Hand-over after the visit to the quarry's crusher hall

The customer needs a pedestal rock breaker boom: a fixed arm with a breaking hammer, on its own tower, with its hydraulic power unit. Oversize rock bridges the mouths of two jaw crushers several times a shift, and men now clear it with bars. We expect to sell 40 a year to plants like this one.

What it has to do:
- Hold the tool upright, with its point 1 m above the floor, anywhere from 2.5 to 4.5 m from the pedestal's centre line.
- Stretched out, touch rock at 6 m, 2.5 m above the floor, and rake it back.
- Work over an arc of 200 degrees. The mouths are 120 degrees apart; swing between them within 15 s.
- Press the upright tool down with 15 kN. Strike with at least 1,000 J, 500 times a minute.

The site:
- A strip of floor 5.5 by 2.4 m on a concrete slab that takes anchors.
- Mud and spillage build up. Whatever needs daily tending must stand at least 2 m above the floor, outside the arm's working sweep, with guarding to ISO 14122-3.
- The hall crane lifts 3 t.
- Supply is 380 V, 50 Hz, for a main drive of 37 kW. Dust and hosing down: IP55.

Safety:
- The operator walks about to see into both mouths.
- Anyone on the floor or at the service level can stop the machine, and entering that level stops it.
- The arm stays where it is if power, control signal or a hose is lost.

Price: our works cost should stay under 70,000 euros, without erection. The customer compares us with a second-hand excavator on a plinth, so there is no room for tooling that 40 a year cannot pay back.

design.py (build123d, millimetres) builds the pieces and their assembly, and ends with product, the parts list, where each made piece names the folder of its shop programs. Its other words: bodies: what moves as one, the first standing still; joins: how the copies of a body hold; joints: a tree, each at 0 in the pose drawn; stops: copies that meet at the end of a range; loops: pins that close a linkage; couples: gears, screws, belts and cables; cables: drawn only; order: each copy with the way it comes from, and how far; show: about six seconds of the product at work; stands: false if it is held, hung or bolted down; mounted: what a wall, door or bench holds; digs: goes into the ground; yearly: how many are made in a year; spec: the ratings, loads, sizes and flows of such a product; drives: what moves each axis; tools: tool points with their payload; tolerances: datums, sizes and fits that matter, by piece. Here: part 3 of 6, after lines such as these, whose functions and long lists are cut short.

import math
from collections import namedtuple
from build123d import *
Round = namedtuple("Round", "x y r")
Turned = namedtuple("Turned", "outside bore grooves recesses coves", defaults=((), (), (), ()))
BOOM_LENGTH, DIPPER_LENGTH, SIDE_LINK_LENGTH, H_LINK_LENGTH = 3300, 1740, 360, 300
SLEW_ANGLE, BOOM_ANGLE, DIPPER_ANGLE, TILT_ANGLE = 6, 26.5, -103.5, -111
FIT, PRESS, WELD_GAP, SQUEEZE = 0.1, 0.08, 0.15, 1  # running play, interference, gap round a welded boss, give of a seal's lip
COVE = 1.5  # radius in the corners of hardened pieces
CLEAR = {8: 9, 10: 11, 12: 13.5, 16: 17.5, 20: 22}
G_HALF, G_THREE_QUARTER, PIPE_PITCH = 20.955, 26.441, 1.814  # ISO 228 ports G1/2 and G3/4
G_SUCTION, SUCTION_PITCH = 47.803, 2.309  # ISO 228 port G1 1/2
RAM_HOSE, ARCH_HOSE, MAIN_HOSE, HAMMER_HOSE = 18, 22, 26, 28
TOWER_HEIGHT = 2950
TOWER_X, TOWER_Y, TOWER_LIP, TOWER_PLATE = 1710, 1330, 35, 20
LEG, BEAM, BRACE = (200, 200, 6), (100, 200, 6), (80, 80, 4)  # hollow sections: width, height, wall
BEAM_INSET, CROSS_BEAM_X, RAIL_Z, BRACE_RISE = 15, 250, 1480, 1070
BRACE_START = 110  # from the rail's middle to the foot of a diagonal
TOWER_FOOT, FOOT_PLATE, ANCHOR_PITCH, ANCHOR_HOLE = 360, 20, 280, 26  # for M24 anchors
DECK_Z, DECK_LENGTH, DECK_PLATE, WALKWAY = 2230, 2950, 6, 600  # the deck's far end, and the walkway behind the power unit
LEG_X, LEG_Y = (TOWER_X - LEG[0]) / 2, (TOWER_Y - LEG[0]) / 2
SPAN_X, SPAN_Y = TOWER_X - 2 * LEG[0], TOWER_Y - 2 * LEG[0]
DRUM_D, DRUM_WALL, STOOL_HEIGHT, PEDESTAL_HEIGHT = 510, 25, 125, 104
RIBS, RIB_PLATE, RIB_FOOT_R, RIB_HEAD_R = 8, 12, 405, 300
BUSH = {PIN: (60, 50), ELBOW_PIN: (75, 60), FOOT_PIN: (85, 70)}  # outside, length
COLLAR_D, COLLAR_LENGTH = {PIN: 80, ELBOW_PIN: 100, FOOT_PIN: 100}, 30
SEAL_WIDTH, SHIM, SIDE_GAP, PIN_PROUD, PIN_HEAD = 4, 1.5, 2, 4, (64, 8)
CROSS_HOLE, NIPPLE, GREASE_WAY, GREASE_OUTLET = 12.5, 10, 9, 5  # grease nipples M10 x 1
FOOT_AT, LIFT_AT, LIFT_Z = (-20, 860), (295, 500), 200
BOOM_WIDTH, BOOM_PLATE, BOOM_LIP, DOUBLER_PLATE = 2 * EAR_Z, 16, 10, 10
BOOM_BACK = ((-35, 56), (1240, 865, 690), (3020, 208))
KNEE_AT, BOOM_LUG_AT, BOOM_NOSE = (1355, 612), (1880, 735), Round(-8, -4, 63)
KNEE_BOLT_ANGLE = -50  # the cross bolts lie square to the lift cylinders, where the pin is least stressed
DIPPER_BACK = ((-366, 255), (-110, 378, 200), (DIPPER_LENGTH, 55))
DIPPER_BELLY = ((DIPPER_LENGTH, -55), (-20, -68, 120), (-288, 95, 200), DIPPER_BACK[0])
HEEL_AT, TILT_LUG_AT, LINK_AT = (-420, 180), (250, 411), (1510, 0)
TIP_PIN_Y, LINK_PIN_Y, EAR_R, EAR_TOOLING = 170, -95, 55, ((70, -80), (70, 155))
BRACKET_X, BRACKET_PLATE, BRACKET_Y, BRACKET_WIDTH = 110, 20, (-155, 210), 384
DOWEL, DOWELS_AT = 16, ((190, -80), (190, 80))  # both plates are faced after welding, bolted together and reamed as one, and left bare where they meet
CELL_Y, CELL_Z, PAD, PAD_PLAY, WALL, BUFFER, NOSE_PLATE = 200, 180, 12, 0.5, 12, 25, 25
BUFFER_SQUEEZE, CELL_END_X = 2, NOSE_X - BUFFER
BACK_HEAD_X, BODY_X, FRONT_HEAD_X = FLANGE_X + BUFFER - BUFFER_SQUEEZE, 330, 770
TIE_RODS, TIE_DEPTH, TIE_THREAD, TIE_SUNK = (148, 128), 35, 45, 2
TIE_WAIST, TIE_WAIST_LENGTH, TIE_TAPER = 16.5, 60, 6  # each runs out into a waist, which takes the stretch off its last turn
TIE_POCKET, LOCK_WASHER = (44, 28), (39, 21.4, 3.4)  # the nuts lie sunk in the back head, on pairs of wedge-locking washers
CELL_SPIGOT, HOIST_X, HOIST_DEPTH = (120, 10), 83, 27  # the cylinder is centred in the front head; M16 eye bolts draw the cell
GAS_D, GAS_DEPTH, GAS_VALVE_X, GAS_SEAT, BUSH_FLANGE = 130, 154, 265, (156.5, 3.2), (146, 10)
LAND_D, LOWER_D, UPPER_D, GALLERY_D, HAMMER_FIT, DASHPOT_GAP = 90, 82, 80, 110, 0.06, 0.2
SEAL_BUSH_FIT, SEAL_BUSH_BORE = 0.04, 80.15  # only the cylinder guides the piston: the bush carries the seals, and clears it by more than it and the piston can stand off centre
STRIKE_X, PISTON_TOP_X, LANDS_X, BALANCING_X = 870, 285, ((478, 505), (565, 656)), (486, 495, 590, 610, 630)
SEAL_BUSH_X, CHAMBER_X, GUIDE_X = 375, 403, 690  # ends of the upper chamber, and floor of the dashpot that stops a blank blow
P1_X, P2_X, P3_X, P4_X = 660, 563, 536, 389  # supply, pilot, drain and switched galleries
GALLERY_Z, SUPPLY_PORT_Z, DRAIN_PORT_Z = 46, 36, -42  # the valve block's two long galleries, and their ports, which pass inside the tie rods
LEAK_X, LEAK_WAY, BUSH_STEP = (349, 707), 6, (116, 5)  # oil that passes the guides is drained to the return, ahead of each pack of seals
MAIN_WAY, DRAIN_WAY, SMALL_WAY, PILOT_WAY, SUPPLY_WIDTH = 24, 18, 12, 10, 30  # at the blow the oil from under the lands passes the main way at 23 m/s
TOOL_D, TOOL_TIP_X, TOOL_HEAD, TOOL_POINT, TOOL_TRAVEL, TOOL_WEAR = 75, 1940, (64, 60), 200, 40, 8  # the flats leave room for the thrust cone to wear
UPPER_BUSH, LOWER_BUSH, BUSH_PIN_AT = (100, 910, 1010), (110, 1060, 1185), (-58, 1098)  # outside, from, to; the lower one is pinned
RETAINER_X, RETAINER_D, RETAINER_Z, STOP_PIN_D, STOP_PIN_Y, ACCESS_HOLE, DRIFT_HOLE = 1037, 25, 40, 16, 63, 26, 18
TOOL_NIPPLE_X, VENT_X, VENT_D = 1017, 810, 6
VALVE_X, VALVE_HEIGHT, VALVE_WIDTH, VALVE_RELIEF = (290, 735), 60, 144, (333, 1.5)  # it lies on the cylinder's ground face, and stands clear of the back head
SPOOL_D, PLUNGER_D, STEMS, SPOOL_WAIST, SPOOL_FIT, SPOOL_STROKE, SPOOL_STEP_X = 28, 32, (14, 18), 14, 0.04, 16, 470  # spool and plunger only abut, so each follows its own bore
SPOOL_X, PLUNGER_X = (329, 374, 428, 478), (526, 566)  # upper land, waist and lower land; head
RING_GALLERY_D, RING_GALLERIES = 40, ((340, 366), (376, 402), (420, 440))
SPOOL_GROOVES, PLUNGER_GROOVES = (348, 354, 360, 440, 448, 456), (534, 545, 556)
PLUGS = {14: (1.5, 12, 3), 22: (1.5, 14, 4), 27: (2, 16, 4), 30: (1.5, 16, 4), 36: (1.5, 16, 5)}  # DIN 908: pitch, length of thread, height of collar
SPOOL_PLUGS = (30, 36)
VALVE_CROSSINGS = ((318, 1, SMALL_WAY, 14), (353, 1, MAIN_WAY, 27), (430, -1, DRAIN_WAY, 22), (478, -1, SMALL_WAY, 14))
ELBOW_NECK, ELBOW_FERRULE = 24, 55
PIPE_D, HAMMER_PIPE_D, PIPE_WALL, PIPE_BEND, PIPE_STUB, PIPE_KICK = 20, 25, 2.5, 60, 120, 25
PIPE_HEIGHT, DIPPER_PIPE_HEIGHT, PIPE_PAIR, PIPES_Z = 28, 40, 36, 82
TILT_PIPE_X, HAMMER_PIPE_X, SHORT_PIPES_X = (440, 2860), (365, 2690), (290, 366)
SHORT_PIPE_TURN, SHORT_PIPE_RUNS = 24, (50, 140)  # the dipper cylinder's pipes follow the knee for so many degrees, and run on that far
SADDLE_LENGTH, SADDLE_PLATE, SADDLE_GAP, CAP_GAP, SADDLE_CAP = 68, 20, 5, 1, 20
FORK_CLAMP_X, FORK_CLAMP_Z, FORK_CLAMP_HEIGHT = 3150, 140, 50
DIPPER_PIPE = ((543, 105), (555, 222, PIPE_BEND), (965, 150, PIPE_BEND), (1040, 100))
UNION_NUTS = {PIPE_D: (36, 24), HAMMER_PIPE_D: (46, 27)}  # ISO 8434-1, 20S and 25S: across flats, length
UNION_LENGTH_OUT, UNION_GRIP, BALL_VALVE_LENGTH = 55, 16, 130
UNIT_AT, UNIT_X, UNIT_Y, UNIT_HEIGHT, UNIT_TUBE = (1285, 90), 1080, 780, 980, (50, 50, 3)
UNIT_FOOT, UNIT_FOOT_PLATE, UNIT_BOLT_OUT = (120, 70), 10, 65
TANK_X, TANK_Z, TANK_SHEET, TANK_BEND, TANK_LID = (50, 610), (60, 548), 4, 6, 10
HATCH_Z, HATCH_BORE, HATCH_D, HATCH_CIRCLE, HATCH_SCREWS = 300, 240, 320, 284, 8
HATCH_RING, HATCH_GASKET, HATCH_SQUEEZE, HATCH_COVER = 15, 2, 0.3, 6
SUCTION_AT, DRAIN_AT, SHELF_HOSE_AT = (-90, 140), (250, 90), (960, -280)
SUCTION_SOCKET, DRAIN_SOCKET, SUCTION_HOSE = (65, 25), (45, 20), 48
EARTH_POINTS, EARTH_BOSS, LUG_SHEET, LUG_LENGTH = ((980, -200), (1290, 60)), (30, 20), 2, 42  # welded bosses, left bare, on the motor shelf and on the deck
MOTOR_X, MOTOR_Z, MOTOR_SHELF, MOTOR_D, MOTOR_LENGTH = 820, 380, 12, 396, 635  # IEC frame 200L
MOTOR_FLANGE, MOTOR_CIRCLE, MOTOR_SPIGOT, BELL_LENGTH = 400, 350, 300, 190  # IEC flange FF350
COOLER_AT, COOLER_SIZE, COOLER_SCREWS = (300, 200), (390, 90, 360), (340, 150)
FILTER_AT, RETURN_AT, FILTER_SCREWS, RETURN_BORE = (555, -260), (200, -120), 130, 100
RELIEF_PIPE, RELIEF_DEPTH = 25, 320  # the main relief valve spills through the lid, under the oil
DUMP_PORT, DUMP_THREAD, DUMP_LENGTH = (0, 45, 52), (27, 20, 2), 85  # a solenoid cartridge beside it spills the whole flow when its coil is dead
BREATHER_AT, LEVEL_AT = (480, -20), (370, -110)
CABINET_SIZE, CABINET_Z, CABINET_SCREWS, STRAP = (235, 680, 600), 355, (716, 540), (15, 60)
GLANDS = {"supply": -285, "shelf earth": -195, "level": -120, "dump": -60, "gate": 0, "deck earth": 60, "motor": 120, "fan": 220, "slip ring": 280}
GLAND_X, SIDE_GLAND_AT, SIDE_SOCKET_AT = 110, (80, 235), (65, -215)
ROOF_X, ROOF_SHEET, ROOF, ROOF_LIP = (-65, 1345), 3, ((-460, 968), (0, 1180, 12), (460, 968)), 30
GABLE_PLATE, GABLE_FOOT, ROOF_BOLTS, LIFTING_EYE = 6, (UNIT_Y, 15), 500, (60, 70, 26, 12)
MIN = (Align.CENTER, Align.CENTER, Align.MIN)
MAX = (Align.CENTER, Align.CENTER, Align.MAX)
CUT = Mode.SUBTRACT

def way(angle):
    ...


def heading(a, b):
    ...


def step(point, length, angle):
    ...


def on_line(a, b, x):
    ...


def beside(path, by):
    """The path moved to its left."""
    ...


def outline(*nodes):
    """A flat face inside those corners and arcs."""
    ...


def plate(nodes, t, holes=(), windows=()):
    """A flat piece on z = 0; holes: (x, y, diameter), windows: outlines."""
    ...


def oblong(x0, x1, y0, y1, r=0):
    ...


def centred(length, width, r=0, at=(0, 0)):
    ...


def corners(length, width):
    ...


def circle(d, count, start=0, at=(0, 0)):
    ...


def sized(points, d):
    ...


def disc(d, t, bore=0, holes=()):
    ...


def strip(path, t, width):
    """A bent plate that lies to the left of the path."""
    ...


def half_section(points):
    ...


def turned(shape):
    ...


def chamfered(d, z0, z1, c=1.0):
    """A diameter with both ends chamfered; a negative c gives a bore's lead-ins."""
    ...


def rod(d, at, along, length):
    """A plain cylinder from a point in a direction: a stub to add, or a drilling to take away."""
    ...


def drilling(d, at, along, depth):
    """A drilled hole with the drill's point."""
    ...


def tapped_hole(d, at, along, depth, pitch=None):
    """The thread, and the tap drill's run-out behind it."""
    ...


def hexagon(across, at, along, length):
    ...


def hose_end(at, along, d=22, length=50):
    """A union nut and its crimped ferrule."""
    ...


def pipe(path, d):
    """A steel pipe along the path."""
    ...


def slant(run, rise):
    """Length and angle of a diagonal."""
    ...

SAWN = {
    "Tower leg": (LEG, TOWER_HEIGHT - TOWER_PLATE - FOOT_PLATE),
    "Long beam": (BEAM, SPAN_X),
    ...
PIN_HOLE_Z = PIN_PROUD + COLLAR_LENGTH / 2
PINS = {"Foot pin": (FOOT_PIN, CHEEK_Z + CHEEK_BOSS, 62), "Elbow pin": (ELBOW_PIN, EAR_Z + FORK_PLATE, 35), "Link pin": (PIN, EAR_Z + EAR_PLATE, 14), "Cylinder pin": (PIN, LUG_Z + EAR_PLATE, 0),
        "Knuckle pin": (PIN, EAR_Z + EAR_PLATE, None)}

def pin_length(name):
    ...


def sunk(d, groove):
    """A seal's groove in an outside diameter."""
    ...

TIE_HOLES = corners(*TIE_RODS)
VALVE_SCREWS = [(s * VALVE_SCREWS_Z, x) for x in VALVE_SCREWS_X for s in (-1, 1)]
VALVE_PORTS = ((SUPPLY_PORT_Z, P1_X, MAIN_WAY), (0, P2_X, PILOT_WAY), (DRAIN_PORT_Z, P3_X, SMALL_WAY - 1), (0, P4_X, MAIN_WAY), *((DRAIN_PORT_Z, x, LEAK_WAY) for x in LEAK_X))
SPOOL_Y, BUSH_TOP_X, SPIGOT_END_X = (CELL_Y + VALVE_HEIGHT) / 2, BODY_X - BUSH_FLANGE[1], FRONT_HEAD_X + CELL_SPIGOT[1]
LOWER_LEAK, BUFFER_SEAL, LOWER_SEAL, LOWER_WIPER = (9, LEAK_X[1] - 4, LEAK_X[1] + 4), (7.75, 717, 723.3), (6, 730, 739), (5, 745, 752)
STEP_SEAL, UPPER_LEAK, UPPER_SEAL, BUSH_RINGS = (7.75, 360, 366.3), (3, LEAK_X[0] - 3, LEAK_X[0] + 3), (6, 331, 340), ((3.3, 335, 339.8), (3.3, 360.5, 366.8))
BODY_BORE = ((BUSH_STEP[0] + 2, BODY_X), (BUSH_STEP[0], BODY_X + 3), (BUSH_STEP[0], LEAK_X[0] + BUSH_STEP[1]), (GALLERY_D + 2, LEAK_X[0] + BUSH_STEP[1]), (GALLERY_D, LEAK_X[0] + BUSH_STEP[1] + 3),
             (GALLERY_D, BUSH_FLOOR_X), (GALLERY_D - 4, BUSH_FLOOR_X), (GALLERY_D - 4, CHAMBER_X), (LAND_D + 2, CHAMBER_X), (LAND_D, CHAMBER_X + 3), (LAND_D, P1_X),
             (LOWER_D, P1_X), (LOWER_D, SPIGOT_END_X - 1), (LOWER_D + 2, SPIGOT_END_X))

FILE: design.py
BODY_GALLERIES = (*((GALLERY_D, x - width / 2, x + width / 2) for x, width in ((P3_X, SMALL_WAY), (P2_X, SMALL_WAY), (P1_X, SUPPLY_WIDTH))),
                  (LAND_D + DASHPOT_GAP, P1_X + SUPPLY_WIDTH / 2, GUIDE_X), *((LOWER_D + 2 * depth, a, b) for depth, a, b in (LOWER_LEAK, BUFFER_SEAL, LOWER_SEAL, LOWER_WIPER)))
SPIGOT_SHAPE = Turned(((CELL_SPIGOT[0] - FIT, FRONT_HEAD_X), *chamfered(CELL_SPIGOT[0] - FIT, FRONT_HEAD_X, SPIGOT_END_X)[2:]))
STRIKE_D = LOWER_D + 6
FRONT_BORE = ((CELL_SPIGOT[0] + 2, FRONT_HEAD_X), (CELL_SPIGOT[0], FRONT_HEAD_X + 1), (CELL_SPIGOT[0], SPIGOT_END_X + 1), (STRIKE_D + 2, SPIGOT_END_X + 1), (STRIKE_D, SPIGOT_END_X + 2),
              (STRIKE_D, UPPER_BUSH[1]), (UPPER_BUSH[0], UPPER_BUSH[1]), (UPPER_BUSH[0], UPPER_BUSH[2]), (UPPER_BUSH[0] + 2, UPPER_BUSH[2] + 2),
              (UPPER_BUSH[0] + 2, LOWER_BUSH[1]), (LOWER_BUSH[0], LOWER_BUSH[1]), (LOWER_BUSH[0], CELL_END_X - 1), (LOWER_BUSH[0] + 2, CELL_END_X))
BACK_BORE = ((GAS_D, BODY_X - GAS_DEPTH), (GAS_D, BUSH_TOP_X), (BUSH_FLANGE[0], BUSH_TOP_X), (BUSH_FLANGE[0], BODY_X - GAS_SEAT[1]), (GAS_SEAT[0], BODY_X - GAS_SEAT[1]), (GAS_SEAT[0], BODY_X))
BUSH_SHOULDER_X, BUSH_DRAINS = LEAK_X[0] - BUSH_STEP[1], [((*p, LEAK_X[0]), (-p[0] / (GALLERY_D / 2), -p[1] / (GALLERY_D / 2), 0)) for p in circle(GALLERY_D, 4)]
BUSH_SEATS = (BUSH_STEP[0] - SEAL_BUSH_FIT, GALLERY_D - SEAL_BUSH_FIT)
SEAL_BUSH_SHAPE = Turned((*chamfered(BUSH_FLANGE[0] - 0.4, BUSH_TOP_X, BODY_X, 0.5), (BUSH_SEATS[0], BODY_X), *chamfered(BUSH_SEATS[0], BODY_X, BUSH_SHOULDER_X, 0.5)[2:],
                          (BUSH_SEATS[1], BUSH_SHOULDER_X), *chamfered(BUSH_SEATS[1], BODY_X, SEAL_BUSH_X)[2:]), chamfered(SEAL_BUSH_BORE, BUSH_TOP_X, SEAL_BUSH_X, -1),
                         (sunk(BUSH_STEP[0], BUSH_RINGS[0]), sunk(GALLERY_D, BUSH_RINGS[1]), (BUSH_STEP[0] - 1, BODY_X, BODY_X + 2), (GALLERY_D - 1, BUSH_SHOULDER_X, BUSH_SHOULDER_X + 2)),
                         [(UPPER_D + 2 * depth, a, b) for depth, a, b in (UPPER_SEAL, UPPER_LEAK, STEP_SEAL)])
HAMMER_PISTON_SHAPE = Turned(((UPPER_D - 4, PISTON_TOP_X), (UPPER_D - HAMMER_FIT, PISTON_TOP_X + 5), (UPPER_D - HAMMER_FIT, LANDS_X[0][0]), (LAND_D - HAMMER_FIT, LANDS_X[0][0]), (LAND_D - HAMMER_FIT, LANDS_X[1][1]),
                              (LOWER_D - HAMMER_FIT, LANDS_X[1][1]), (LOWER_D - HAMMER_FIT, STRIKE_X - 8), (LOWER_D - 6, STRIKE_X)), grooves=[(LAND_D - 2, x, x + 2) for x in BALANCING_X],
                             coves=((UPPER_D - 4, LANDS_X[0][0] - 2 * COVE, LANDS_X[0][0]), (LOWER_D, LANDS_X[0][1], LANDS_X[1][0]), (LOWER_D - 4, LANDS_X[1][1], LANDS_X[1][1] + 2 * COVE)))


def thrust_cone(d):
    """Where the tool's 45 degree shoulder has that diameter."""
    return d, STRIKE_X + TOOL_HEAD[1] + (d - TOOL_HEAD[0]) / 2


UPPER_BUSH_SHAPE = Turned(chamfered(UPPER_BUSH[0] + PRESS, *UPPER_BUSH[1:]), ((TOOL_HEAD[0] + 2, UPPER_BUSH[1]), thrust_cone(TOOL_HEAD[0] + 2), thrust_cone(TOOL_D), (TOOL_D, UPPER_BUSH[2] - 3), (TOOL_D + 4, UPPER_BUSH[2])))
LOWER_BUSH_SHAPE = Turned(chamfered(LOWER_BUSH[0] + PRESS, *LOWER_BUSH[1:]), chamfered(TOOL_D, *LOWER_BUSH[1:], -2),
                          coves=((-2 * BUSH_PIN_AT[0] - STOP_PIN_D - 1, BUSH_PIN_AT[1] - STOP_PIN_D / 2 - 0.5, BUSH_PIN_AT[1] + STOP_PIN_D / 2 + 0.5),))
RETAINER_LENGTH, PULLER_DEPTH = 2 * STOP_PIN_Y - STOP_PIN_D - 1, 15
RETAINER_SHAPE, PULLER_HOLES = Turned(chamfered(RETAINER_D - 0.3, 0, RETAINER_LENGTH, 2)), (((0, 0, 0), (0, 0, 1)), ((0, 0, RETAINER_LENGTH), (0, 0, -1)))
TIE_LENGTH = FRONT_HEAD_X + TIE_DEPTH - BACK_HEAD_X - TIE_SUNK
TIE_NECK = TIE_THREAD + TIE_WAIST_LENGTH
TIE_END = (*chamfered(20, 0, TIE_THREAD)[:2], (20, TIE_THREAD), (TIE_WAIST, TIE_THREAD + TIE_TAPER), (TIE_WAIST, TIE_NECK - TIE_TAPER), (20, TIE_NECK))
TIE_SHAPE = Turned((*TIE_END, *((d, TIE_LENGTH - z) for d, z in TIE_END[::-1])))
SPOOL_ENDS = (VALVE_X[0] + PLUGS[SPOOL_PLUGS[0]][1] + SPOOL_STROKE, SPOOL_X[3])
PLUNGER_ENDS = (SPOOL_X[3], VALVE_X[1] - PLUGS[SPOOL_PLUGS[1]][1])


def stemmed(d, head, stem, end):
    """A valve piece's profile from the edge of a land to the end of its stem."""
    out = math.copysign(1, end - head)
    return (d - SPOOL_FIT, head), (stem, head + 5 * out), (stem, end - out), (stem - 2, end)


SPOOL_SHAPE = Turned((*stemmed(SPOOL_D, SPOOL_X[0], STEMS[0], SPOOL_ENDS[0])[::-1], *chamfered(SPOOL_D - SPOOL_FIT, *SPOOL_ENDS)[2:]), grooves=[(SPOOL_D - 2, x, x + 2) for x in SPOOL_GROOVES],
                     coves=((SPOOL_WAIST, *SPOOL_X[1:3]),))
PLUNGER_SHAPE = Turned((*stemmed(PLUNGER_D, PLUNGER_X[0], STEMS[0], PLUNGER_ENDS[0])[::-1], *stemmed(PLUNGER_D, PLUNGER_X[1], STEMS[1], PLUNGER_ENDS[1])), grooves=[(PLUNGER_D - 2, x, x + 2) for x in PLUNGER_GROOVES])
PORT_SEATS, PORT_SEAT_DEPTH, VALVE_COUNTERBORE = (25.5, 31.5), 2, (18, 11)  # seats for O-rings 20 x 2.5 and, at the two main ports, 26 x 2.5
PLUG_CORES, PLUG_DEPTH, PLUNGER_BORE_X = [d - PLUGS[d][0] for d in SPOOL_PLUGS], 19, P2_X + PILOT_WAY  # only the plunger's head is guided; round its stem the bore is the core of the plug's thread
SPOOL_BORE_X = VALVE_X[0] + PLUG_DEPTH + 2.5  # the honed bore takes in the whole mouth of the bias way
VALVE_BORE = ((PLUG_CORES[0], VALVE_X[0]), (PLUG_CORES[0], SPOOL_BORE_X), (SPOOL_D, SPOOL_BORE_X), (SPOOL_D, SPOOL_STEP_X), (PLUNGER_D, SPOOL_STEP_X), (PLUNGER_D, PLUNGER_BORE_X),
              (PLUG_CORES[1], PLUNGER_BORE_X), (PLUG_CORES[1], VALVE_X[1]))
SPRING_PINS = ((STOP_PIN_Y, RETAINER_X), (-STOP_PIN_Y, RETAINER_X), BUSH_PIN_AT)
FRONT_WALL_DEPTH = (CELL_Y - STRIKE_D) / 2 + 4


def cell_block(start, end, bore, recesses=(), spigot=None):
    with BuildPart() as block:
        with Locations((0, 0, start)):
            Box(CELL_Y, CELL_Z, end - start, align=MIN)
        if spigot:
            add(turned(spigot))
        add(turned(Turned(bore)), mode=CUT)
        for d, a, b in recesses:
            add(rod(d, (0, 0, a), (0, 0, 1), b - a), mode=CUT)
    return block.part


def make_back_head():
    with BuildPart() as head:
        add(cell_block(BACK_HEAD_X, BODY_X, BACK_BORE))
        add([rod(CLEAR[20], (*p, BACK_HEAD_X), (0, 0, 1), BODY_X) for p in TIE_HOLES], mode=CUT)
        add([rod(TIE_POCKET[0], (*p, BACK_HEAD_X), (0, 0, 1), TIE_POCKET[1]) for p in TIE_HOLES], mode=CUT)
        for s in (-1, 1):
            add(tapped_hole(16, (s * HOIST_X, 0, BACK_HEAD_X), (0, 0, 1), HOIST_DEPTH), mode=CUT)
        add([*tapped_hole(16, (CELL_Y / 2, 0, GAS_VALVE_X), (-1, 0, 0), 16), rod(6, (0, 0, GAS_VALVE_X), (1, 0, 0), CELL_Y)], mode=CUT)
    return head.part


def make_hammer_cylinder():
    with BuildPart() as body:
        add(cell_block(BODY_X, FRONT_HEAD_X, BODY_BORE, BODY_GALLERIES, SPIGOT_SHAPE))
        add([rod(CLEAR[20], (*p, BODY_X), (0, 0, 1), FRONT_HEAD_X) for p in TIE_HOLES], mode=CUT)
        add([rod(d, (CELL_Y / 2, y, z), (-1, 0, 0), port_depth(y)) for y, z, d in VALVE_PORTS], mode=CUT)
        for y, z in VALVE_SCREWS:
            add(tapped_hole(10, (CELL_Y / 2, y, z), (-1, 0, 0), 18), mode=CUT)
    return body.part


def port_depth(y):
    return CELL_Y / 2 - (20 if y else 45)

def make_front_head():
    with BuildPart() as head:
        add(cell_block(FRONT_HEAD_X, CELL_END_X, FRONT_BORE))
        for p in TIE_HOLES:
            add(tapped_hole(20, (*p, FRONT_HEAD_X), (0, 0, 1), TIE_DEPTH + 4), mode=CUT)
        for s in (-1, 1):
            add([rod(RETAINER_D, (-CELL_Y, s * RETAINER_Z, RETAINER_X), (1, 0, 0), 2 * CELL_Y)], mode=CUT)
        add([rod(STOP_PIN_D, (x, -CELL_Z, z), (0, 1, 0), 2 * CELL_Z) for x, z in SPRING_PINS], mode=CUT)
        add(rod(NIPPLE, (-CELL_Y / 2, 0, TOOL_NIPPLE_X), (1, 0, 0), 10), mode=CUT)
        add([rod(d, (-CELL_Y / 2, 0, z), (1, 0, 0), FRONT_WALL_DEPTH) for d, z in ((GREASE_WAY, TOOL_NIPPLE_X), (VENT_D, VENT_X))], mode=CUT)
    return head.part


def make_seal_bush():
    with BuildPart() as bush:
        add(turned(SEAL_BUSH_SHAPE))
        add([rod(LEAK_WAY - 2, at, to, GALLERY_D / 4) for at, to in BUSH_DRAINS], mode=CUT)
    return bush.part


def make_hammer_piston():
    return turned(HAMMER_PISTON_SHAPE)


def make_upper_tool_bush():
    return turned(UPPER_BUSH_SHAPE)


def make_lower_tool_bush():
    return turned(LOWER_BUSH_SHAPE)


def make_tool_retainer():
    with BuildPart() as retainer:
        add(turned(RETAINER_SHAPE))
        for at, inward in PULLER_HOLES:
            add(tapped_hole(10, at, inward, PULLER_DEPTH), mode=CUT)  # for a puller, either way round
    return retainer.part


def make_tie_rod():
    return turned(TIE_SHAPE)


def make_lock_washer():
    return disc(LOCK_WASHER[0], LOCK_WASHER[2], LOCK_WASHER[1])


def make_stop_pin():
    return turned(Turned(chamfered(STOP_PIN_D, 0, CELL_Z), ((STOP_PIN_D - 6, 0), (STOP_PIN_D - 6, CELL_Z))))


def make_moil_point():
    d = TOOL_D - 0.3
    with BuildPart() as tool:
        add(turned(Turned(((TOOL_HEAD[0] - 6, STRIKE_X), (TOOL_HEAD[0], STRIKE_X + 3), thrust_cone(TOOL_HEAD[0]), thrust_cone(d), (d, TOOL_TIP_X - TOOL_POINT), (30, TOOL_TIP_X - 35), (6, TOOL_TIP_X)))))
        with BuildSketch(Plane.YZ):
            with Locations(*[(s * RETAINER_Z, RETAINER_X - (TOOL_TRAVEL - TOOL_WEAR) / 2) for s in (-1, 1)]):
                SlotCenterToCenter(TOOL_TRAVEL + TOOL_WEAR, RETAINER_D, rotation=90)
        extrude(amount=TOOL_D, both=True, mode=CUT)
    return tool.part


def valve_drillings():
    """(diameter, mouth, direction, depth) of each plain drilling, and (thread, mouth, direction, depth, pitch) of each tapped one."""
    (top, bottom), foot, up, down = VALVE_X, CELL_Y / 2, (0, 0, -1), (0, 0, 1)
    plain = [(d, (SPOOL_Y, s * GALLERY_Z, end), to, (bottom - top) / 2 + 5) for s, d in ((1, MAIN_WAY), (-1, DRAIN_WAY)) for end, to in ((top, down), (bottom, up))]
    plain += [(d, (SPOOL_Y, s * VALVE_WIDTH / 2, z), (0, -s, 0), VALVE_WIDTH / 2) for z, s, d, _ in VALVE_CROSSINGS]
    plain += [(d, (foot, y, z), (1, 0, 0), VALVE_HEIGHT / 2 + 6 * (y > 0)) for y, z, d in VALVE_PORTS]
    plain += [(CLEAR[10], (foot, y, z), (1, 0, 0), VALVE_HEIGHT + 5) for y, z in VALVE_SCREWS]
    taps = [(G_THREE_QUARTER, (SPOOL_Y, s * GALLERY_Z, top), down, 16, PIPE_PITCH) for s in (-1, 1)]  # hammer ports G3/4
    taps += [(d, (SPOOL_Y, s * GALLERY_Z, bottom), up, PLUGS[d][1] + 3, PLUGS[d][0]) for s, d in ((1, 27), (-1, 22))]
    taps += [(d, (SPOOL_Y, s * VALVE_WIDTH / 2, z), (0, -s, 0), VALVE_WIDTH / 2 - GALLERY_Z, PLUGS[d][0]) for z, s, _, d in VALVE_CROSSINGS]
    return plain, taps


SPOOL_MOUTHS = [(d, (SPOOL_Y, 0, end), (0, 0, inward)) for d, end, inward in zip(SPOOL_PLUGS, VALVE_X, (1, -1))]


def make_valve_block():
    (top, bottom), (plain, taps) = VALVE_X, valve_drillings()
    with BuildPart() as block:
        with Locations((SPOOL_Y, 0, top)):
            Box(VALVE_HEIGHT, VALVE_WIDTH, bottom - top, align=MIN)
        with Locations((CELL_Y / 2, 0, top)):
            Box(2 * VALVE_RELIEF[1], VALVE_WIDTH, VALVE_RELIEF[0] - top, align=MIN, mode=CUT)
        add(Pos(SPOOL_Y, 0) * turned(Turned(VALVE_BORE)), mode=CUT)
        add([rod(RING_GALLERY_D, (SPOOL_Y, 0, a), (0, 0, 1), b - a) for a, b in RING_GALLERIES], mode=CUT)
        add([rod(*mouth, PLUG_DEPTH) for mouth in SPOOL_MOUTHS], mode=CUT)
        for hole in plain:
            add(drilling(*hole), mode=CUT)
        for hole in taps:
            add(tapped_hole(*hole), mode=CUT)
        add([rod(PORT_SEATS[d == MAIN_WAY], (CELL_Y / 2, y, z), (1, 0, 0), PORT_SEAT_DEPTH) for y, z, d in VALVE_PORTS], mode=CUT)
        add([rod(VALVE_COUNTERBORE[0], (CELL_Y / 2 + VALVE_HEIGHT, y, z), (-1, 0, 0), VALVE_COUNTERBORE[1]) for y, z in VALVE_SCREWS], mode=CUT)
    return block.part


def make_spool():
    return turned(SPOOL_SHAPE)


def make_pilot_plunger():
    return turned(PLUNGER_SHAPE)


def make_plug(d, length, collar):
    """A socket screw plug with a captive seal under its collar."""
    with BuildPart() as plug:
        add([rod(d, (0, 0, 0), (0, 0, -1), length), rod(round(d + 5.2), (0, 0, 0), (0, 0, 1), collar)])
        add(hexagon(round(d * 0.45), (0, 0, collar), (0, 0, -1), 7), mode=CUT)
    return plug.part


def make_gas_valve():
    with BuildPart() as valve:
        add([rod(16, (0, 0, 0), (0, 0, -1), 13), hexagon(24, (0, 0, 0), (0, 0, 1), 9), rod(14, (0, 0, 0), (0, 0, 1), 22)])
    return valve.part


ADAPTOR_LENGTH = 45


def make_hose_adaptor():
    with BuildPart() as adaptor:
        add([rod(G_THREE_QUARTER, (0, 0, 0), (0, 0, -1), 13), *hose_end((0, 0, 0), (0, 0, 1), 27, ADAPTOR_LENGTH)])
        add(rod(16, (0, 0, -13), (0, 0, 1), 13 + ADAPTOR_LENGTH), mode=CUT)
    return adaptor.part


ELBOW_WAY = Vector(1, 0, 1).normalized()


def make_hose_elbow():
    """A swept hose end on a stud; the hose leaves toward +x."""
    knee = Vector(0, 0, ELBOW_NECK)
    with BuildPart() as elbow:
        add([rod(G_THREE_QUARTER, (0, 0, 0), (0, 0, -1), 13), hexagon(32, (0, 0, 0), (0, 0, 1), 16), rod(23, (0, 0, 0), (0, 0, 1), ELBOW_NECK + 5), rod(24, knee - ELBOW_WAY * 4, ELBOW_WAY, 20)])
        add(rod(HAMMER_HOSE + 2, knee + ELBOW_WAY * 15, ELBOW_WAY, ELBOW_FERRULE - 15))
        add([rod(16, (0, 0, -13), (0, 0, 1), 13 + ELBOW_NECK + 2), rod(15, knee - ELBOW_WAY * 2, ELBOW_WAY, ELBOW_FERRULE + 2)], mode=CUT)
    return elbow.part


# ================================================================ pipes and their saddles
PIPE_LINE = beside(BOOM_BACK, BOOM_PLATE + PIPE_HEIGHT)
BACK_ANGLES = [heading(a, b) for a, b in zip(BOOM_BACK, BOOM_BACK[1:])]


def pipe_foot(x):
    corner = on_line(*PIPE_LINE[:2], x)
    return step(corner, PIPE_STUB, BACK_ANGLES[0] + 90), (*corner, PIPE_BEND)


def pipe_kick(straight, x):
    corner = on_line(*PIPE_LINE[straight:straight + 2], x)
    return (*corner, PIPE_BEND), step(corner, PIPE_STUB - PIPE_BEND / 2, BACK_ANGLES[straight] + PIPE_KICK)


TILT_PIPE = (*pipe_foot(TILT_PIPE_X[0]), PIPE_LINE[1], on_line(*PIPE_LINE[1:], TILT_PIPE_X[1]))
HAMMER_PIPE = (*pipe_foot(HAMMER_PIPE_X[0]), PIPE_LINE[1], *pipe_kick(1, HAMMER_PIPE_X[1]))
KNEE_R = PIPE_LINE[1][2]
KNEE_START = step(PIPE_LINE[1], -KNEE_R * math.tan(math.radians(BACK_ANGLES[0] - BACK_ANGLES[1]) / 2), BACK_ANGLES[0])


def over_knee(turn):
    """The corner of an arc that follows the knee for so many degrees, and the arc's end."""
    reach = KNEE_R * math.tan(math.radians(turn) / 2)
    corner = step(KNEE_START, reach, BACK_ANGLES[0])
    return (*corner, KNEE_R), step(corner, reach, BACK_ANGLES[0] - turn)


def short_pipe(x, run):
    (corner, end), angle = over_knee(SHORT_PIPE_TURN), BACK_ANGLES[0] - SHORT_PIPE_TURN
    kick = step(end, run, angle)
    return *pipe_foot(x), corner, (*kick, PIPE_BEND), step(kick, PIPE_STUB - PIPE_BEND / 2, angle + PIPE_KICK)


SHORT_PIPE, FAR_SHORT_PIPE = map(short_pipe, SHORT_PIPES_X, SHORT_PIPE_RUNS)


def make_tilt_pipe():
    return pipe(TILT_PIPE, PIPE_D)


def make_hammer_pipe():
    return pipe(HAMMER_PIPE, HAMMER_PIPE_D)


def make_short_pipe():
    return pipe(SHORT_PIPE, PIPE_D)


def make_far_short_pipe():
    return pipe(FAR_SHORT_PIPE, PIPE_D)


def make_dipper_pipe():
    return pipe(DIPPER_PIPE, HAMMER_PIPE_D)


# Clamps: the diameters that each holds, and their height over its foot.
CLAMPS = {"Twin": ((PIPE_D, PIPE_D), PIPE_HEIGHT), "Mixed": ((PIPE_D, HAMMER_PIPE_D), PIPE_HEIGHT), "Single": ((HAMMER_PIPE_D,), DIPPER_PIPE_HEIGHT), "Hose": ((RAM_HOSE, HAMMER_HOSE), FORK_CLAMP_HEIGHT),
          "Feed": ((MAIN_HOSE,), FORK_CLAMP_HEIGHT)}


def saddle_span(kind, cap):
    """From and to in height. The halves stand apart, to squeeze a pipe; round hoses they close face to face."""
    above, below = (0, 0) if kind in ("Hose", "Feed") else (CAP_GAP, SADDLE_GAP)
    return (above, SADDLE_CAP) if cap else (-CLAMPS[kind][1], -below)


def saddle_blank(kind, cap):
    """Half a clamp with the lines' axes on y = 0."""
    lines, (low, high) = CLAMPS[kind][0], saddle_span(kind, cap)
    with BuildPart() as half:
        with BuildSketch():
            with Locations((0, (low + high) / 2)):
                Rectangle(SADDLE_LENGTH, high - low)
            for k, d in enumerate(lines):
                with Locations(((k - (len(lines) - 1) / 2) * PIPE_PAIR, 0)):
                    Circle(d / 2, mode=CUT)
        extrude(amount=SADDLE_PLATE)
    return half.part


def saddle_screws(kind):
    """Midway between two lines, or on both sides of one."""
    lines = CLAMPS[kind][0]
    return ((lines[0] - lines[1]) / 4,) if lines[1:] else (-22, 22)


def saddle(kind, cap):
    with BuildPart() as half:
        add(saddle_blank(kind, cap))
        add([rod(CLEAR[8] if cap else 8, (x, SADDLE_CAP, SADDLE_PLATE / 2), (0, -1, 0), SADDLE_CAP + CLAMPS[kind][1]) for x in saddle_screws(kind)], mode=CUT)
    return half.part


def make_twin_saddle():
    return saddle("Twin", False)


def make_twin_cap():
    return saddle("Twin", True)


def make_mixed_saddle():
    return saddle("Mixed", False)


def make_mixed_cap():
    return saddle("Mixed", True)


def make_single_saddle():
    return saddle("Single", False)


def make_single_cap():
    return saddle("Single", True)


def make_hose_saddle():
    return saddle("Hose", False)


def make_hose_cap():
    return saddle("Hose", True)


def make_feed_saddle():
    return saddle("Feed", False)


def make_feed_cap():
    return saddle("Feed", True)


def union_nut(d, z):
    return hexagon(UNION_NUTS[d][0], (0, 0, z), (0, 0, 1), UNION_NUTS[d][1])


def make_pipe_union(d):
    """Cutting-ring union with its hose ferrule; origin on the pipe's end."""
    with BuildPart() as union:
        add([union_nut(d, -UNION_GRIP), hexagon(d + 11, (0, 0, 16), (0, 0, 1), 9), rod(d + 6, (0, 0, 0), (0, 0, 1), UNION_LENGTH_OUT)])
        add([rod(d, (0, 0, 0), (0, 0, -1), UNION_GRIP), rod(d - 2 * PIPE_WALL, (0, 0, 0), (0, 0, 1), UNION_LENGTH_OUT)], mode=CUT)
    return union.part


def make_ball_valve():
    d = HAMMER_PIPE_D
    with BuildPart() as valve:
        add([union_nut(d, -UNION_GRIP), union_nut(d, 74), rod(d + 6, (0, 0, 0), (0, 0, 1), BALL_VALVE_LENGTH), rod(14, (0, 0, 42), (1, 0, 0), 40)])
        with Locations((0, 0, 42)):
            Box(50, 48, 56)
        with Locations((40, 0, 80)):
            Box(5, 18, 100)  # lever
        add([rod(d, (0, 0, 0), (0, 0, -1), UNION_GRIP), rod(d - 2 * PIPE_WALL, (0, 0, 0), (0, 0, 1), BALL_VALVE_LENGTH)], mode=CUT)
    return valve.part


# ================================================================ power unit
TANK_Y, TANK_FLOOR, TANK_LENGTH = UNIT_Y / 2 - TANK_SHEET, TANK_Z[0] + TANK_SHEET, TANK_X[1] - TANK_X[0]
TANK_SHELL = ((TANK_Y, TANK_Z[1]), (TANK_Y, TANK_FLOOR, TANK_BEND), (-TANK_Y, TANK_FLOOR, TANK_BEND), (-TANK_Y, TANK_Z[1]))
TANK_END = ((-TANK_Y, TANK_FLOOR, TANK_BEND + 1), (TANK_Y, TANK_FLOOR, TANK_BEND + 1), (TANK_Y, TANK_Z[1]), (-TANK_Y, TANK_Z[1]))
LID_Z, MOTOR_FACE_Z = TANK_Z[1] + TANK_LID, MOTOR_Z + MOTOR_SHELF
HATCH_HOLES, MOTOR_HOLES = circle(HATCH_CIRCLE, HATCH_SCREWS, 22.5), circle(MOTOR_CIRCLE, 4, 45)
FILTER_HOLES = circle(FILTER_SCREWS, 2, 90)
LID_HOLES = [(COOLER_AT[0] + x, COOLER_AT[1] + y) for x, y in corners(*COOLER_SCREWS)] + [(at[0] + x, at[1] + y) for at in (FILTER_AT, RETURN_AT) for x, y in FILTER_HOLES]


def make_unit_foot():
    return plate(oblong(-35, UNIT_FOOT[0] - 35, -UNIT_FOOT[1] / 2, UNIT_FOOT[1] / 2, 8), UNIT_FOOT_PLATE, [(UNIT_BOLT_OUT, 0, CLEAR[12])])


def make_tank_shell():
    with BuildPart() as shell:
        add(strip(TANK_SHELL, TANK_SHEET, TANK_LENGTH))
        add(rod(HATCH_BORE, (0, HATCH_Z, 0), (1, 0, 0), UNIT_Y), mode=CUT)
    return shell.part


def make_tank_end():
    return plate(TANK_END, TANK_SHEET)


def make_tank_suction_end():
    return plate(TANK_END, TANK_SHEET, [(*SUCTION_AT, 44), (*DRAIN_AT, 28)])


def make_tank_baffle():
    return plate(oblong(-TANK_Y + 60, TANK_Y - 60, TANK_FLOOR, TANK_FLOOR + 300), TANK_SHEET)


def socket_shape(size, thread):
    return Turned(chamfered(size[0], 0, size[1]), chamfered(thread, 0, size[1], -0.5))


def make_tank_socket():
    return turned(socket_shape(DRAIN_SOCKET, G_THREE_QUARTER))  # drain G3/4


def make_suction_socket():
    return turned(socket_shape(SUCTION_SOCKET, G_SUCTION))  # G1 1/2


def make_suction_tail():
    with BuildPart() as tail:
        add([rod(G_SUCTION, (0, 0, 0), (0, 0, -1), 20), hexagon(55, (0, 0, 0), (0, 0, 1), 12), rod(SUCTION_HOSE + 2, (0, 0, 0), (0, 0, 1), ADAPTOR_LENGTH)])
        add(rod(38, (0, 0, -20), (0, 0, 1), 20 + ADAPTOR_LENGTH), mode=CUT)
    return tail.part


def make_earth_boss():
    return turned(Turned(chamfered(EARTH_BOSS[0], 0, EARTH_BOSS[1]), ((12, 0), (12, EARTH_BOSS[1]))))


TOOTHED_WASHER = (20.5, 1, 13)


def make_toothed_washer():
    return disc(*TOOTHED_WASHER)


def make_earth_lug():
    with BuildPart() as lug:
        extrude(outline(Round(0, 0, 11), (24, -4), (24, 4)), LUG_SHEET, dir=(0, 0, 1))
        add(rod(9, (20, 0, 4.6), (1, 0, 0), LUG_LENGTH - 20))
        Hole(CLEAR[12] / 2)
    return lug.part


def make_tank_lid():
    holes = [*sized(LID_HOLES, 10), (*RETURN_AT, RETURN_BORE), (*FILTER_AT, RELIEF_PIPE + 2), *sized((BREATHER_AT, LEVEL_AT), G_HALF)]
    return plate(oblong(*TANK_X, -UNIT_Y / 2, UNIT_Y / 2), TANK_LID, holes)


def make_hatch_ring():
    return disc(HATCH_D, HATCH_RING, HATCH_BORE, sized(HATCH_HOLES, 10))


def make_hatch_gasket():
    return disc(HATCH_D, HATCH_GASKET, HATCH_BORE, sized(HATCH_HOLES, CLEAR[10]))


def make_hatch_cover():
    return disc(HATCH_D, HATCH_COVER, 0, sized(HATCH_HOLES, CLEAR[10]))


def make_motor_shelf():
    holes = [(MOTOR_X, 0, MOTOR_SPIGOT + 1), *[(MOTOR_X + x, y, CLEAR[16]) for x, y in MOTOR_HOLES], (*SHELF_HOSE_AT, 50)]
    return plate(oblong(TANK_X[1], UNIT_X - UNIT_TUBE[0], 10 - UNIT_Y / 2, UNIT_Y / 2 - 10), MOTOR_SHELF, holes)


def make_cabinet_strap():
    return plate(centred(UNIT_Y - 16, STRAP[1]), STRAP[0], sized(circle(CABINET_SCREWS[0], 2), 10))


def make_gable():
    eaves, sill = on_line(*ROOF[:2], -UNIT_Y / 2), UNIT_HEIGHT + GABLE_FOOT[1]
    return plate(((eaves[0], sill), (-eaves[0], sill), (-eaves[0], eaves[1]), (*ROOF[1][:2], ROOF[1][2] + 6), eaves), GABLE_PLATE)


def make_gable_foot():
    return plate(centred(UNIT_TUBE[0], GABLE_FOOT[0]), GABLE_FOOT[1], sized(circle(ROOF_BOLTS, 2, 90), 12))


ROOF_SECTION = (step(ROOF[0], ROOF_LIP, -90), (*ROOF[0], 4), ROOF[1], (*ROOF[2], 4), step(ROOF[2], ROOF_LIP, -90))


def make_roof():
    return strip(ROOF_SECTION, ROOF_SHEET, ROOF_X[1] - ROOF_X[0])


def make_lifting_eye():
    width, height, hole, t = LIFTING_EYE
    eaves, ridge, _ = beside(ROOF, ROOF_SHEET)
    x, foot = on_line(eaves, ridge, -width / 2)
    centre = (0, foot + height - width / 2 + 10)
    return plate(((x, foot), (*ridge[:2], ridge[2] - 5), (-x, foot), Round(*centre, width / 2 - 2)), t, [(*centre, hole)])


def make_pump_set():
    """Upright cage motor with bell housing, coupling and gear pump; origin on the flange's underside."""
    with BuildPart() as unit:
        add(turned(Turned(((130, -BELL_LENGTH), (MOTOR_SPIGOT - 20, -14), (MOTOR_SPIGOT, -14), (MOTOR_SPIGOT, 0), (MOTOR_FLANGE, 0), (MOTOR_FLANGE, 30), (300, 34), (300, 55), (MOTOR_D - 40, 60), (MOTOR_D - 40, 470),
                           (MOTOR_D, 470), (MOTOR_D, MOTOR_LENGTH - 30), (MOTOR_D - 60, MOTOR_LENGTH)))))
        with Locations((0, 0, 70)):
            with PolarLocations(MOTOR_D / 2 - 12, 24):
                Box(22, 6, 400, align=MIN)
        with Locations((0, MOTOR_D / 2 + 15, 220)):
            Box(150, 110, 150)  # terminal box
        with Locations((0, 0, -BELL_LENGTH)):
            Box(110, 130, 125, align=MAX)  # pump
        y, z = SUCTION_AT[0], SUCTION_AT[1] - MOTOR_FACE_Z
        with Locations((0, y, z)):
            Box(54, 54, 54)  # inlet elbow
        add([rod(SUCTION_HOSE, (0, y, z), (-1, 0, 0), ADAPTOR_LENGTH), *hose_end((55, 0, z), (1, 0, 0), 26), rod(36, (75, MOTOR_D / 2 + 40, 220), (1, 0, 0), 30)])
        add([rod(16, (*p, 0), (0, 0, 1), 28) for p in MOTOR_HOLES], mode=CUT)
    return unit.part


def make_oil_cooler():
    length, depth, height = COOLER_SIZE
    with BuildPart() as cooler:
        Box(length, depth, height, align=MIN)
        with GridLocations(COOLER_SCREWS[0], 0, 2, 1):
            Box(36, COOLER_SCREWS[1] + 30, 5, align=MIN)
        hub = Plane.XZ.offset(depth / 2).shift_origin((0, -depth / 2, height / 2 + 10))
        with BuildSketch(hub):
            Circle(160)
            Circle(152, mode=CUT)
        extrude(amount=60)
        with BuildSketch(hub):
            Circle(48)
            with PolarLocations(92, 7):
                Rectangle(105, 44)
        extrude(amount=35)
        add(rod(96, hub.origin, (0, -1, 0), 95))
        with BuildSketch(hub.offset(57)):  # finger guard
            for r in range(147, 50, -11):
                Circle(r)
                Circle(r - 3, mode=CUT)
            Rectangle(312, 5)
            Rectangle(5, 312)
        extrude(amount=3)
        for z in (60, height - 50):
            add(hose_end((-length / 2, 0, z), (-1, 0, 0), MAIN_HOSE))
        add([rod(CLEAR[10], (*p, 0), (0, 0, 1), 5) for p in corners(*COOLER_SCREWS)], mode=CUT)
    return cooler.part


def make_pressure_filter():
    """With the gauge, the main relief valve and the dump valve's cavity in its head. The valves take the oil ahead of the element, and spill it down a pipe, which an O-ring in the foot seals to the lid."""
    with BuildPart() as unit:
        Box(80, FILTER_SCREWS + 26, 8, align=MIN)
        Box(80, 90, 80, align=MIN)
        add(turned(Turned(((76, 80), (76, 250), (84, 252), (84, 285), (60, 300)))))
        add([*hose_end((40, 0, 45), (1, 0, 0), 26), *hose_end((-40, 0, 45), (-1, 0, 0), 26), rod(14, (0, -30, 150), (0, -1, 0), 20), rod(60, (0, -46, 150), (0, -1, 0), 22)])
        add([rod(RELIEF_PIPE, (0, 0, 0), (0, 0, -1), RELIEF_DEPTH), hexagon(27, (20, -45, 45), (0, -1, 0), 10)])
        add([rod(RELIEF_PIPE - 4, (0, 0, 30), (0, 0, -1), RELIEF_DEPTH + 30), *(rod(CLEAR[10], (*p, 0), (0, 0, 1), 8) for p in FILTER_HOLES)], mode=CUT)
        add(rod(DUMP_THREAD[0], DUMP_PORT, (0, -1, 0), DUMP_THREAD[1] + 4), mode=CUT)
    return unit.part


def make_dump_valve():
    """Cartridge, coil and plug; origin on the block's face."""
    with BuildPart() as valve:
        add([rod(DUMP_THREAD[0], (0, 0, 0), (0, 0, -1), DUMP_THREAD[1]), hexagon(32, (0, 0, 0), (0, 0, 1), 14), rod(38, (0, 0, 16), (0, 0, 1), 50), rod(18, (0, 0, 0), (0, 0, 1), DUMP_LENGTH)])
    return valve.part


def make_return_filter():
    with BuildPart() as unit:
        add(turned(Turned(((40, -330), (40, -220), (RETURN_BORE - 4, -210), (RETURN_BORE - 4, 0), (FILTER_SCREWS + 26, 0), (FILTER_SCREWS + 26, 8), (104, 8), (104, 75), (80, 90)))))
        add([hexagon(30, (0, 0, 90), (0, 0, 1), 14), *hose_end((-48, 0, 42), (-1, 0, 0), 26)])
        add([rod(CLEAR[10], (*p, 0), (0, 0, 1), 8) for p in FILTER_HOLES], mode=CUT)
    return unit.part


def make_breather():
    return turned(Turned(((G_HALF, -10), (G_HALF, 0), (34, 0), (34, 25), (76, 30), (76, 62), (60, 70))))


def make_level_switch():
    with BuildPart() as switch:
        add([rod(G_HALF, (0, 0, 0), (0, 0, -1), 10), rod(12, (0, 0, 0), (0, 0, -1), 220), hexagon(30, (0, 0, 0), (0, 0, 1), 12), rod(24, (0, 0, 0), (0, 0, 1), 50)])
    return switch.part


def make_cabinet():
    """Origin in the middle of its back; the door with isolator, lamps and buttons faces +x."""
    depth, width, height = CABINET_SIZE
    with BuildPart() as cabinet:
        with Locations((depth / 2 - 8, 0, 0)):
            Box(depth - 16, width, height)
        with Locations((depth - 8, 0, 0)):
            Box(16, width - 24, height - 24)
        with Locations(*[(2, 0, s * CABINET_SCREWS[1] / 2) for s in (-1, 1)]):
            Box(4, CABINET_SCREWS[0] + 26, 40)
        add([rod(28, (depth, -210 + 70 * k, z), (1, 0, 0), 14) for k in range(3) for z in (220, 110, 40)])
        add([rod(44, (depth, 60, 200), (1, 0, 0), 28)] + [rod(26, (depth, 280, z), (1, 0, 0), 18) for z in (-180, 180)])
        add([rod(40 if name in ("supply", "motor") else 24, (GLAND_X, y, -height / 2), (0, 0, -1), 25) for name, y in GLANDS.items()])
        add([rod(d, (x, -width / 2, z), (0, -1, 0), 25) for d, (x, z) in ((30, SIDE_GLAND_AT), (50, SIDE_SOCKET_AT))])  # a gland and a capped socket on the near side
        add([rod(CLEAR[10], (0, y, z), (1, 0, 0), 4) for y, z in corners(*CABINET_SCREWS)], mode=CUT)
    return cabinet.part


def make_stop_button():
    return turned(Turned(((60, 0), (60, 3), (28, 3), (28, 22), (42, 24), (42, 34), (30, 40))))


# ================================================================ standard fasteners
HEXAGONS = {8: (13, 5.3, 6.8), 10: (16, 6.4, 8.4), 12: (18, 7.5, 10.8), 16: (24, 10, 14.8), 20: (30, 12.5, 18)}  # across flats, head, nut


def crowned(d, height):
    """A hexagon with its corners turned off."""
    flats = HEXAGONS[d][0]
    with BuildPart() as head:
        add(hexagon(flats, (0, 0, 0), (0, 0, 1), height))
        revolve(half_section(((flats - 0.2, height), (1.2 * flats, height - 0.06 * flats), (1.2 * flats, height))), Axis.Z, mode=CUT)
    return head.part


def make_bolt(d, length):
    with BuildPart() as bolt:
        add([crowned(d, HEXAGONS[d][1]), rod(d, (0, 0, 0), (0, 0, -1), length)])
    return bolt.part


def make_cap_screw(d, length):
    with BuildPart() as screw:
        add([rod({10: 16, 12: 18, 16: 24}[d], (0, 0, 0), (0, 0, 1), d), rod(d, (0, 0, 0), (0, 0, -1), length)])
        add(hexagon(d - 2, (0, 0, d), (0, 0, -1), 0.55 * d), mode=CUT)
    return screw.part


def make_set_screw(length):
    with BuildPart() as screw:
        add(rod(8, (0, 0, 0), (0, 0, -1), length))
        add(hexagon(4, (0, 0, 0), (0, 0, -1), 4), mode=CUT)
    return screw.part


def make_dowel():
    return turned(Turned(chamfered(DOWEL, 0, 2 * BRACKET_PLATE, 1.6)))


def make_nut(d, insert=0):
    with BuildPart() as nut:
        add(crowned(d, HEXAGONS[d][2]))
        Cylinder(HEXAGONS[d][0] / 2 - 0.6, HEXAGONS[d][2] + insert, align=MIN)
        Hole(d / 2)
    return nut.part


# ================================================================ frames
def frame(parent, at, angle=0):
    return parent * Pos(*at) * Rot(0, 0, angle)


def pair(parent, inner, t):
    """Two flat pieces, near and far, whose inner faces stand that far from the middle."""
    return [parent * Pos(0, 0, -inner - t), parent * Pos(0, 0, inner)]


def ends(parent, z):
    """Two round pieces, near and far, that point outward from there."""
    return [parent * Rot(180, 0, 0) * Pos(0, 0, z), parent * Pos(0, 0, z)]


def along(parent, origin, z_dir, x_dir=None):
    return parent * Plane(origin, x_dir, z_dir).location


def point(parent, *at):
    return [round(v, 3) for v in (parent * Pos(*at)).position]


def direction(parent, *to):
    return [round(v, 6) + 0 for v in ((parent * Pos(*to)).position - parent.position).normalized()]


def seen(parent, child):
    """Where a frame's origin lies in the plane of another."""
    return tuple((parent.inverse() * child).position)[:2]


def toward(a, b):
    """The frame at one pin whose x points to another."""
    return frame(ARM, seen(ARM, a), heading(seen(ARM, a), seen(ARM, b)))


AXIAL = Plane((0, 0, 0), (0, 1, 0), (1, 0, 0)).location  # z along the parent's x, x along its y
TOWER, BASE = Rot(0, 0, SLEW_ANGLE), Pos(0, 0, TOWER_HEIGHT)
TURRET = BASE * Rot(0, 0, 180)

ARM = Plane((0, 0, TOWER_HEIGHT), (-1, 0, 0), (0, 1, 0)).location  # x forward, y up, z away from the viewer
BOOM = frame(ARM, FOOT_AT, BOOM_ANGLE)
DIPPER = frame(BOOM, (BOOM_LENGTH, 0), DIPPER_ANGLE)
TIP = frame(DIPPER, (DIPPER_LENGTH, 0), TILT_ANGLE)
HAMMER = TIP * Rot(180, 0, 0) * Pos(0, -TIP_PIN_Y)
CELL = HAMMER * AXIAL
BRACKET_PIVOT = frame(TIP, (0, TIP_PIN_Y - LINK_PIN_Y))
LINK_SPAN = math.dist(LINK_AT, seen(DIPPER, BRACKET_PIVOT))
SIDE_LINK = frame(DIPPER, LINK_AT, heading(LINK_AT, seen(DIPPER, BRACKET_PIVOT)) + math.degrees(math.acos((SIDE_LINK_LENGTH**2 + LINK_SPAN**2 - H_LINK_LENGTH**2) / (2 * SIDE_LINK_LENGTH * LINK_SPAN))))
KNUCKLE = frame(SIDE_LINK, (SIDE_LINK_LENGTH, 0))
H_LINK = toward(BRACKET_PIVOT, KNUCKLE)
KNEE, HEEL = frame(BOOM, KNEE_AT, KNEE_BOLT_ANGLE), frame(DIPPER, HEEL_AT, heading(*DIPPER_BELLY[2:]))
BOOM_LUG, TILT_LUG = frame(BOOM, BOOM_LUG_AT, BACK_ANGLES[1]), frame(DIPPER, TILT_LUG_AT, heading(*DIPPER_BACK[1:]))
LIFT = frame(ARM, LIFT_AT)
UNIT = TOWER * Pos(*UNIT_AT, DECK_Z)
UP, DOWN, AHEAD, BACK, LEFT, RIGHT = (0, 0, 1), (0, 0, -1), (1, 0, 0), (-1, 0, 0), (0, 1, 0), (0, -1, 0)

# ================================================================ the copies, in the order of assembly
PLACES, BODIES, JOINS, ORDER = {}, {"frame": []}, [], []


class Bench:
    """A run of assembly steps whose pieces belong to one body."""

    def __init__(self, body, steps=None):
        self.body, self.steps = body, [] if steps is None else steps

    def put(self, piece, places, comes=UP, travel=100, on=(), how="weld", body=None, singly=False, path=()):
        """Adds copies. comes: the way each comes from, in its own axes, or one way for each; path: its moves outward, if several; on: what each is joined to."""
        places, known, steps = places if isinstance(places, list) else [places], PLACES.setdefault(piece, []), {}
        names = [f"{piece}-{len(known) + k + 1}" for k in range(len(places))]
        known += places
        BODIES.setdefault(body or self.body, []).extend(names)
        for name, place, local in zip(names, places, comes if isinstance(comes, list) else [comes] * len(places)):
            route = {"path": [point(Location((0, 0, 0), tuple(place.orientation)), *move) for move in path]} if path else {"from": direction(place, *local), "travel": travel}
            steps.setdefault(name if singly else str(route), {"put": [], **route})["put"].append(name)
            JOINS.extend([name, other, how] for other in on)
        self.steps += steps.values()
        return names

    def unit(self, first, second, comes=UP, travel=100):
        """The two parts of one bought unit, each as (piece, place, body)."""
        names = [Bench(body).put(piece, place)[0] for piece, place, body in (first, second)]
        self.steps.append({"put": names, "from": direction(first[1], *comes), "travel": travel})
        return names

    def take(self, name, other, comes, travel):
        """Brings in what was built on another bench."""
        self.steps += [{"group": name, "steps": other.steps}, {"put": ["@" + name], "from": comes, "travel": travel}]


def join(these, those, how="weld"):
    """Joins copies one to one."""
    JOINS.extend([a, b, how] for a, b in zip(these, those))


def over(parent, points, z=0):
    return [parent * Pos(x, y, z) for x, y in points]


def under(parent, points, z=0):
    return [parent * Pos(x, y, z) * Rot(180, 0, 0) for x, y in points]


OUTWARD = [DOWN, UP]


def bushes(bench, pin, seats, bosses):
    """Presses a bush and a seal into each seat; seats: frames on the bosses' end faces."""
    join(bench.put(f"Bush {pin}", [s * Pos(0, 0, -BUSH[pin][1] - SEAL_WIDTH - 1) for s in seats]), bosses, "press")
    join(bench.put(f"Dust seal {pin}", [s * Pos(0, 0, -SEAL_WIDTH - 0.5) for s in seats], travel=20), bosses, "press")


def collar(bench, pin, at, ear, piece=None):
    d, half, _ = PINS[pin]
    return bench.put(piece or f"Collar {d}", at * Pos(0, 0, -half - COLLAR_LENGTH), DOWN, 40, on=[ear])


def cross_bolt(bench, at, d, body):
    """A bolt through a collar of that diameter, with its head on +x."""
    bench.put(f"Cross bolt {d + 20}", along(at, (d / 2, 0, 0), AHEAD, LEFT), travel=d + 25, body=body)
    bench.put("Lock nut", along(at, (-d / 2, 0, 0), BACK, LEFT), travel=25, body=body)


def shims(bench, d, at, width, comes, body):
    bench.put(f"Shim {d}", pair(at, width / 2 + (SIDE_GAP - SHIM) / 2, SHIM), comes, 120, body=body)


def pin_up(bench, pin, at, body):
    """Drives a pin in from the far side, and locks it to its collar."""
    d, half, _ = PINS[pin]
    start = at * Pos(0, 0, -half - COLLAR_LENGTH - PIN_PROUD)
    bench.put(pin, start, travel=pin_length(pin) + 10, body=body)
    cross_bolt(bench, start * Pos(0, 0, PIN_HOLE_Z), COLLAR_D[d], body)
    if PINS[pin][2] is not None:
        bench.put("Grease nipple", start * Pos(0, 0, pin_length(pin)), travel=20, body=body)


def build_tower(site):
    spots, tower_top = corners(2 * LEG_X, 2 * LEG_Y), TOWER_HEIGHT - TOWER_PLATE
    feet = site.put("Tower foot", over(TOWER, spots))
    legs = site.put("Tower leg", over(TOWER, spots, FOOT_PLATE))
    join(legs, feet)
    beams = []
    for k, between in enumerate(((0, 2), (2, 3), (3, 1), (1, 0))):  # all fillet welds, MAG
        side, (kind, span, half) = TOWER * Rot(0, 0, 90 * k), (("Long", SPAN_X, TOWER_Y / 2), ("Short", SPAN_Y, TOWER_X / 2))[k % 2]
        posts, y, slope = [legs[i] for i in between], BEAM_INSET - half, way(slant(span, BRACE_RISE)[1])
        beams += site.put(f"{kind} beam", along(side, (-span / 2, y + BEAM[0] / 2, tower_top - BEAM[1] / 2), AHEAD, LEFT), BACK, 200, on=posts)
        site.put(f"{kind} rail", along(side, (-span / 2, y + BRACE[0] / 2, RAIL_Z), AHEAD, LEFT), BACK, 200, on=posts)
        site.put(f"{kind} diagonal", [along(side, (span / 2, y + BRACE[0] / 2, RAIL_Z + s * BRACE_START), (-slope.X, 0, s * slope.Y), (slope.Y, 0, s * slope.X)) for s in (1, -1)], [RIGHT, LEFT], 200, on=posts)
    length = SAWN["Cross beam"][1]
    beams += site.put("Cross beam", [along(TOWER, (s * CROSS_BEAM_X, -length / 2, tower_top - BEAM[1] / 2), LEFT, BACK) for s in (-1, 1)], LEFT, 250, on=beams[::2])
    top = site.put("Tower top", TOWER * Pos(0, 0, tower_top), on=legs + beams)
    drum = site.put("Stool drum", BASE, on=top)
    ribs = site.put("Stool rib", [BASE * Rot(0, 0, (k + 0.5) * 360 / RIBS) * Rot(90, 0, 0) * Pos(0, 0, -RIB_PLATE / 2) for k in range(RIBS)], AHEAD, on=drum + top)
    site.put("Stool flange", BASE * Pos(0, 0, STOOL_HEIGHT), on=drum + ribs)
    site.put("Feed saddle", FEED_CLAMPS, LEFT, 40, on=top)
    close_saddles(site, "Feed", FEED_CLAMPS)
    return feet + build_deck(site, legs[2:])
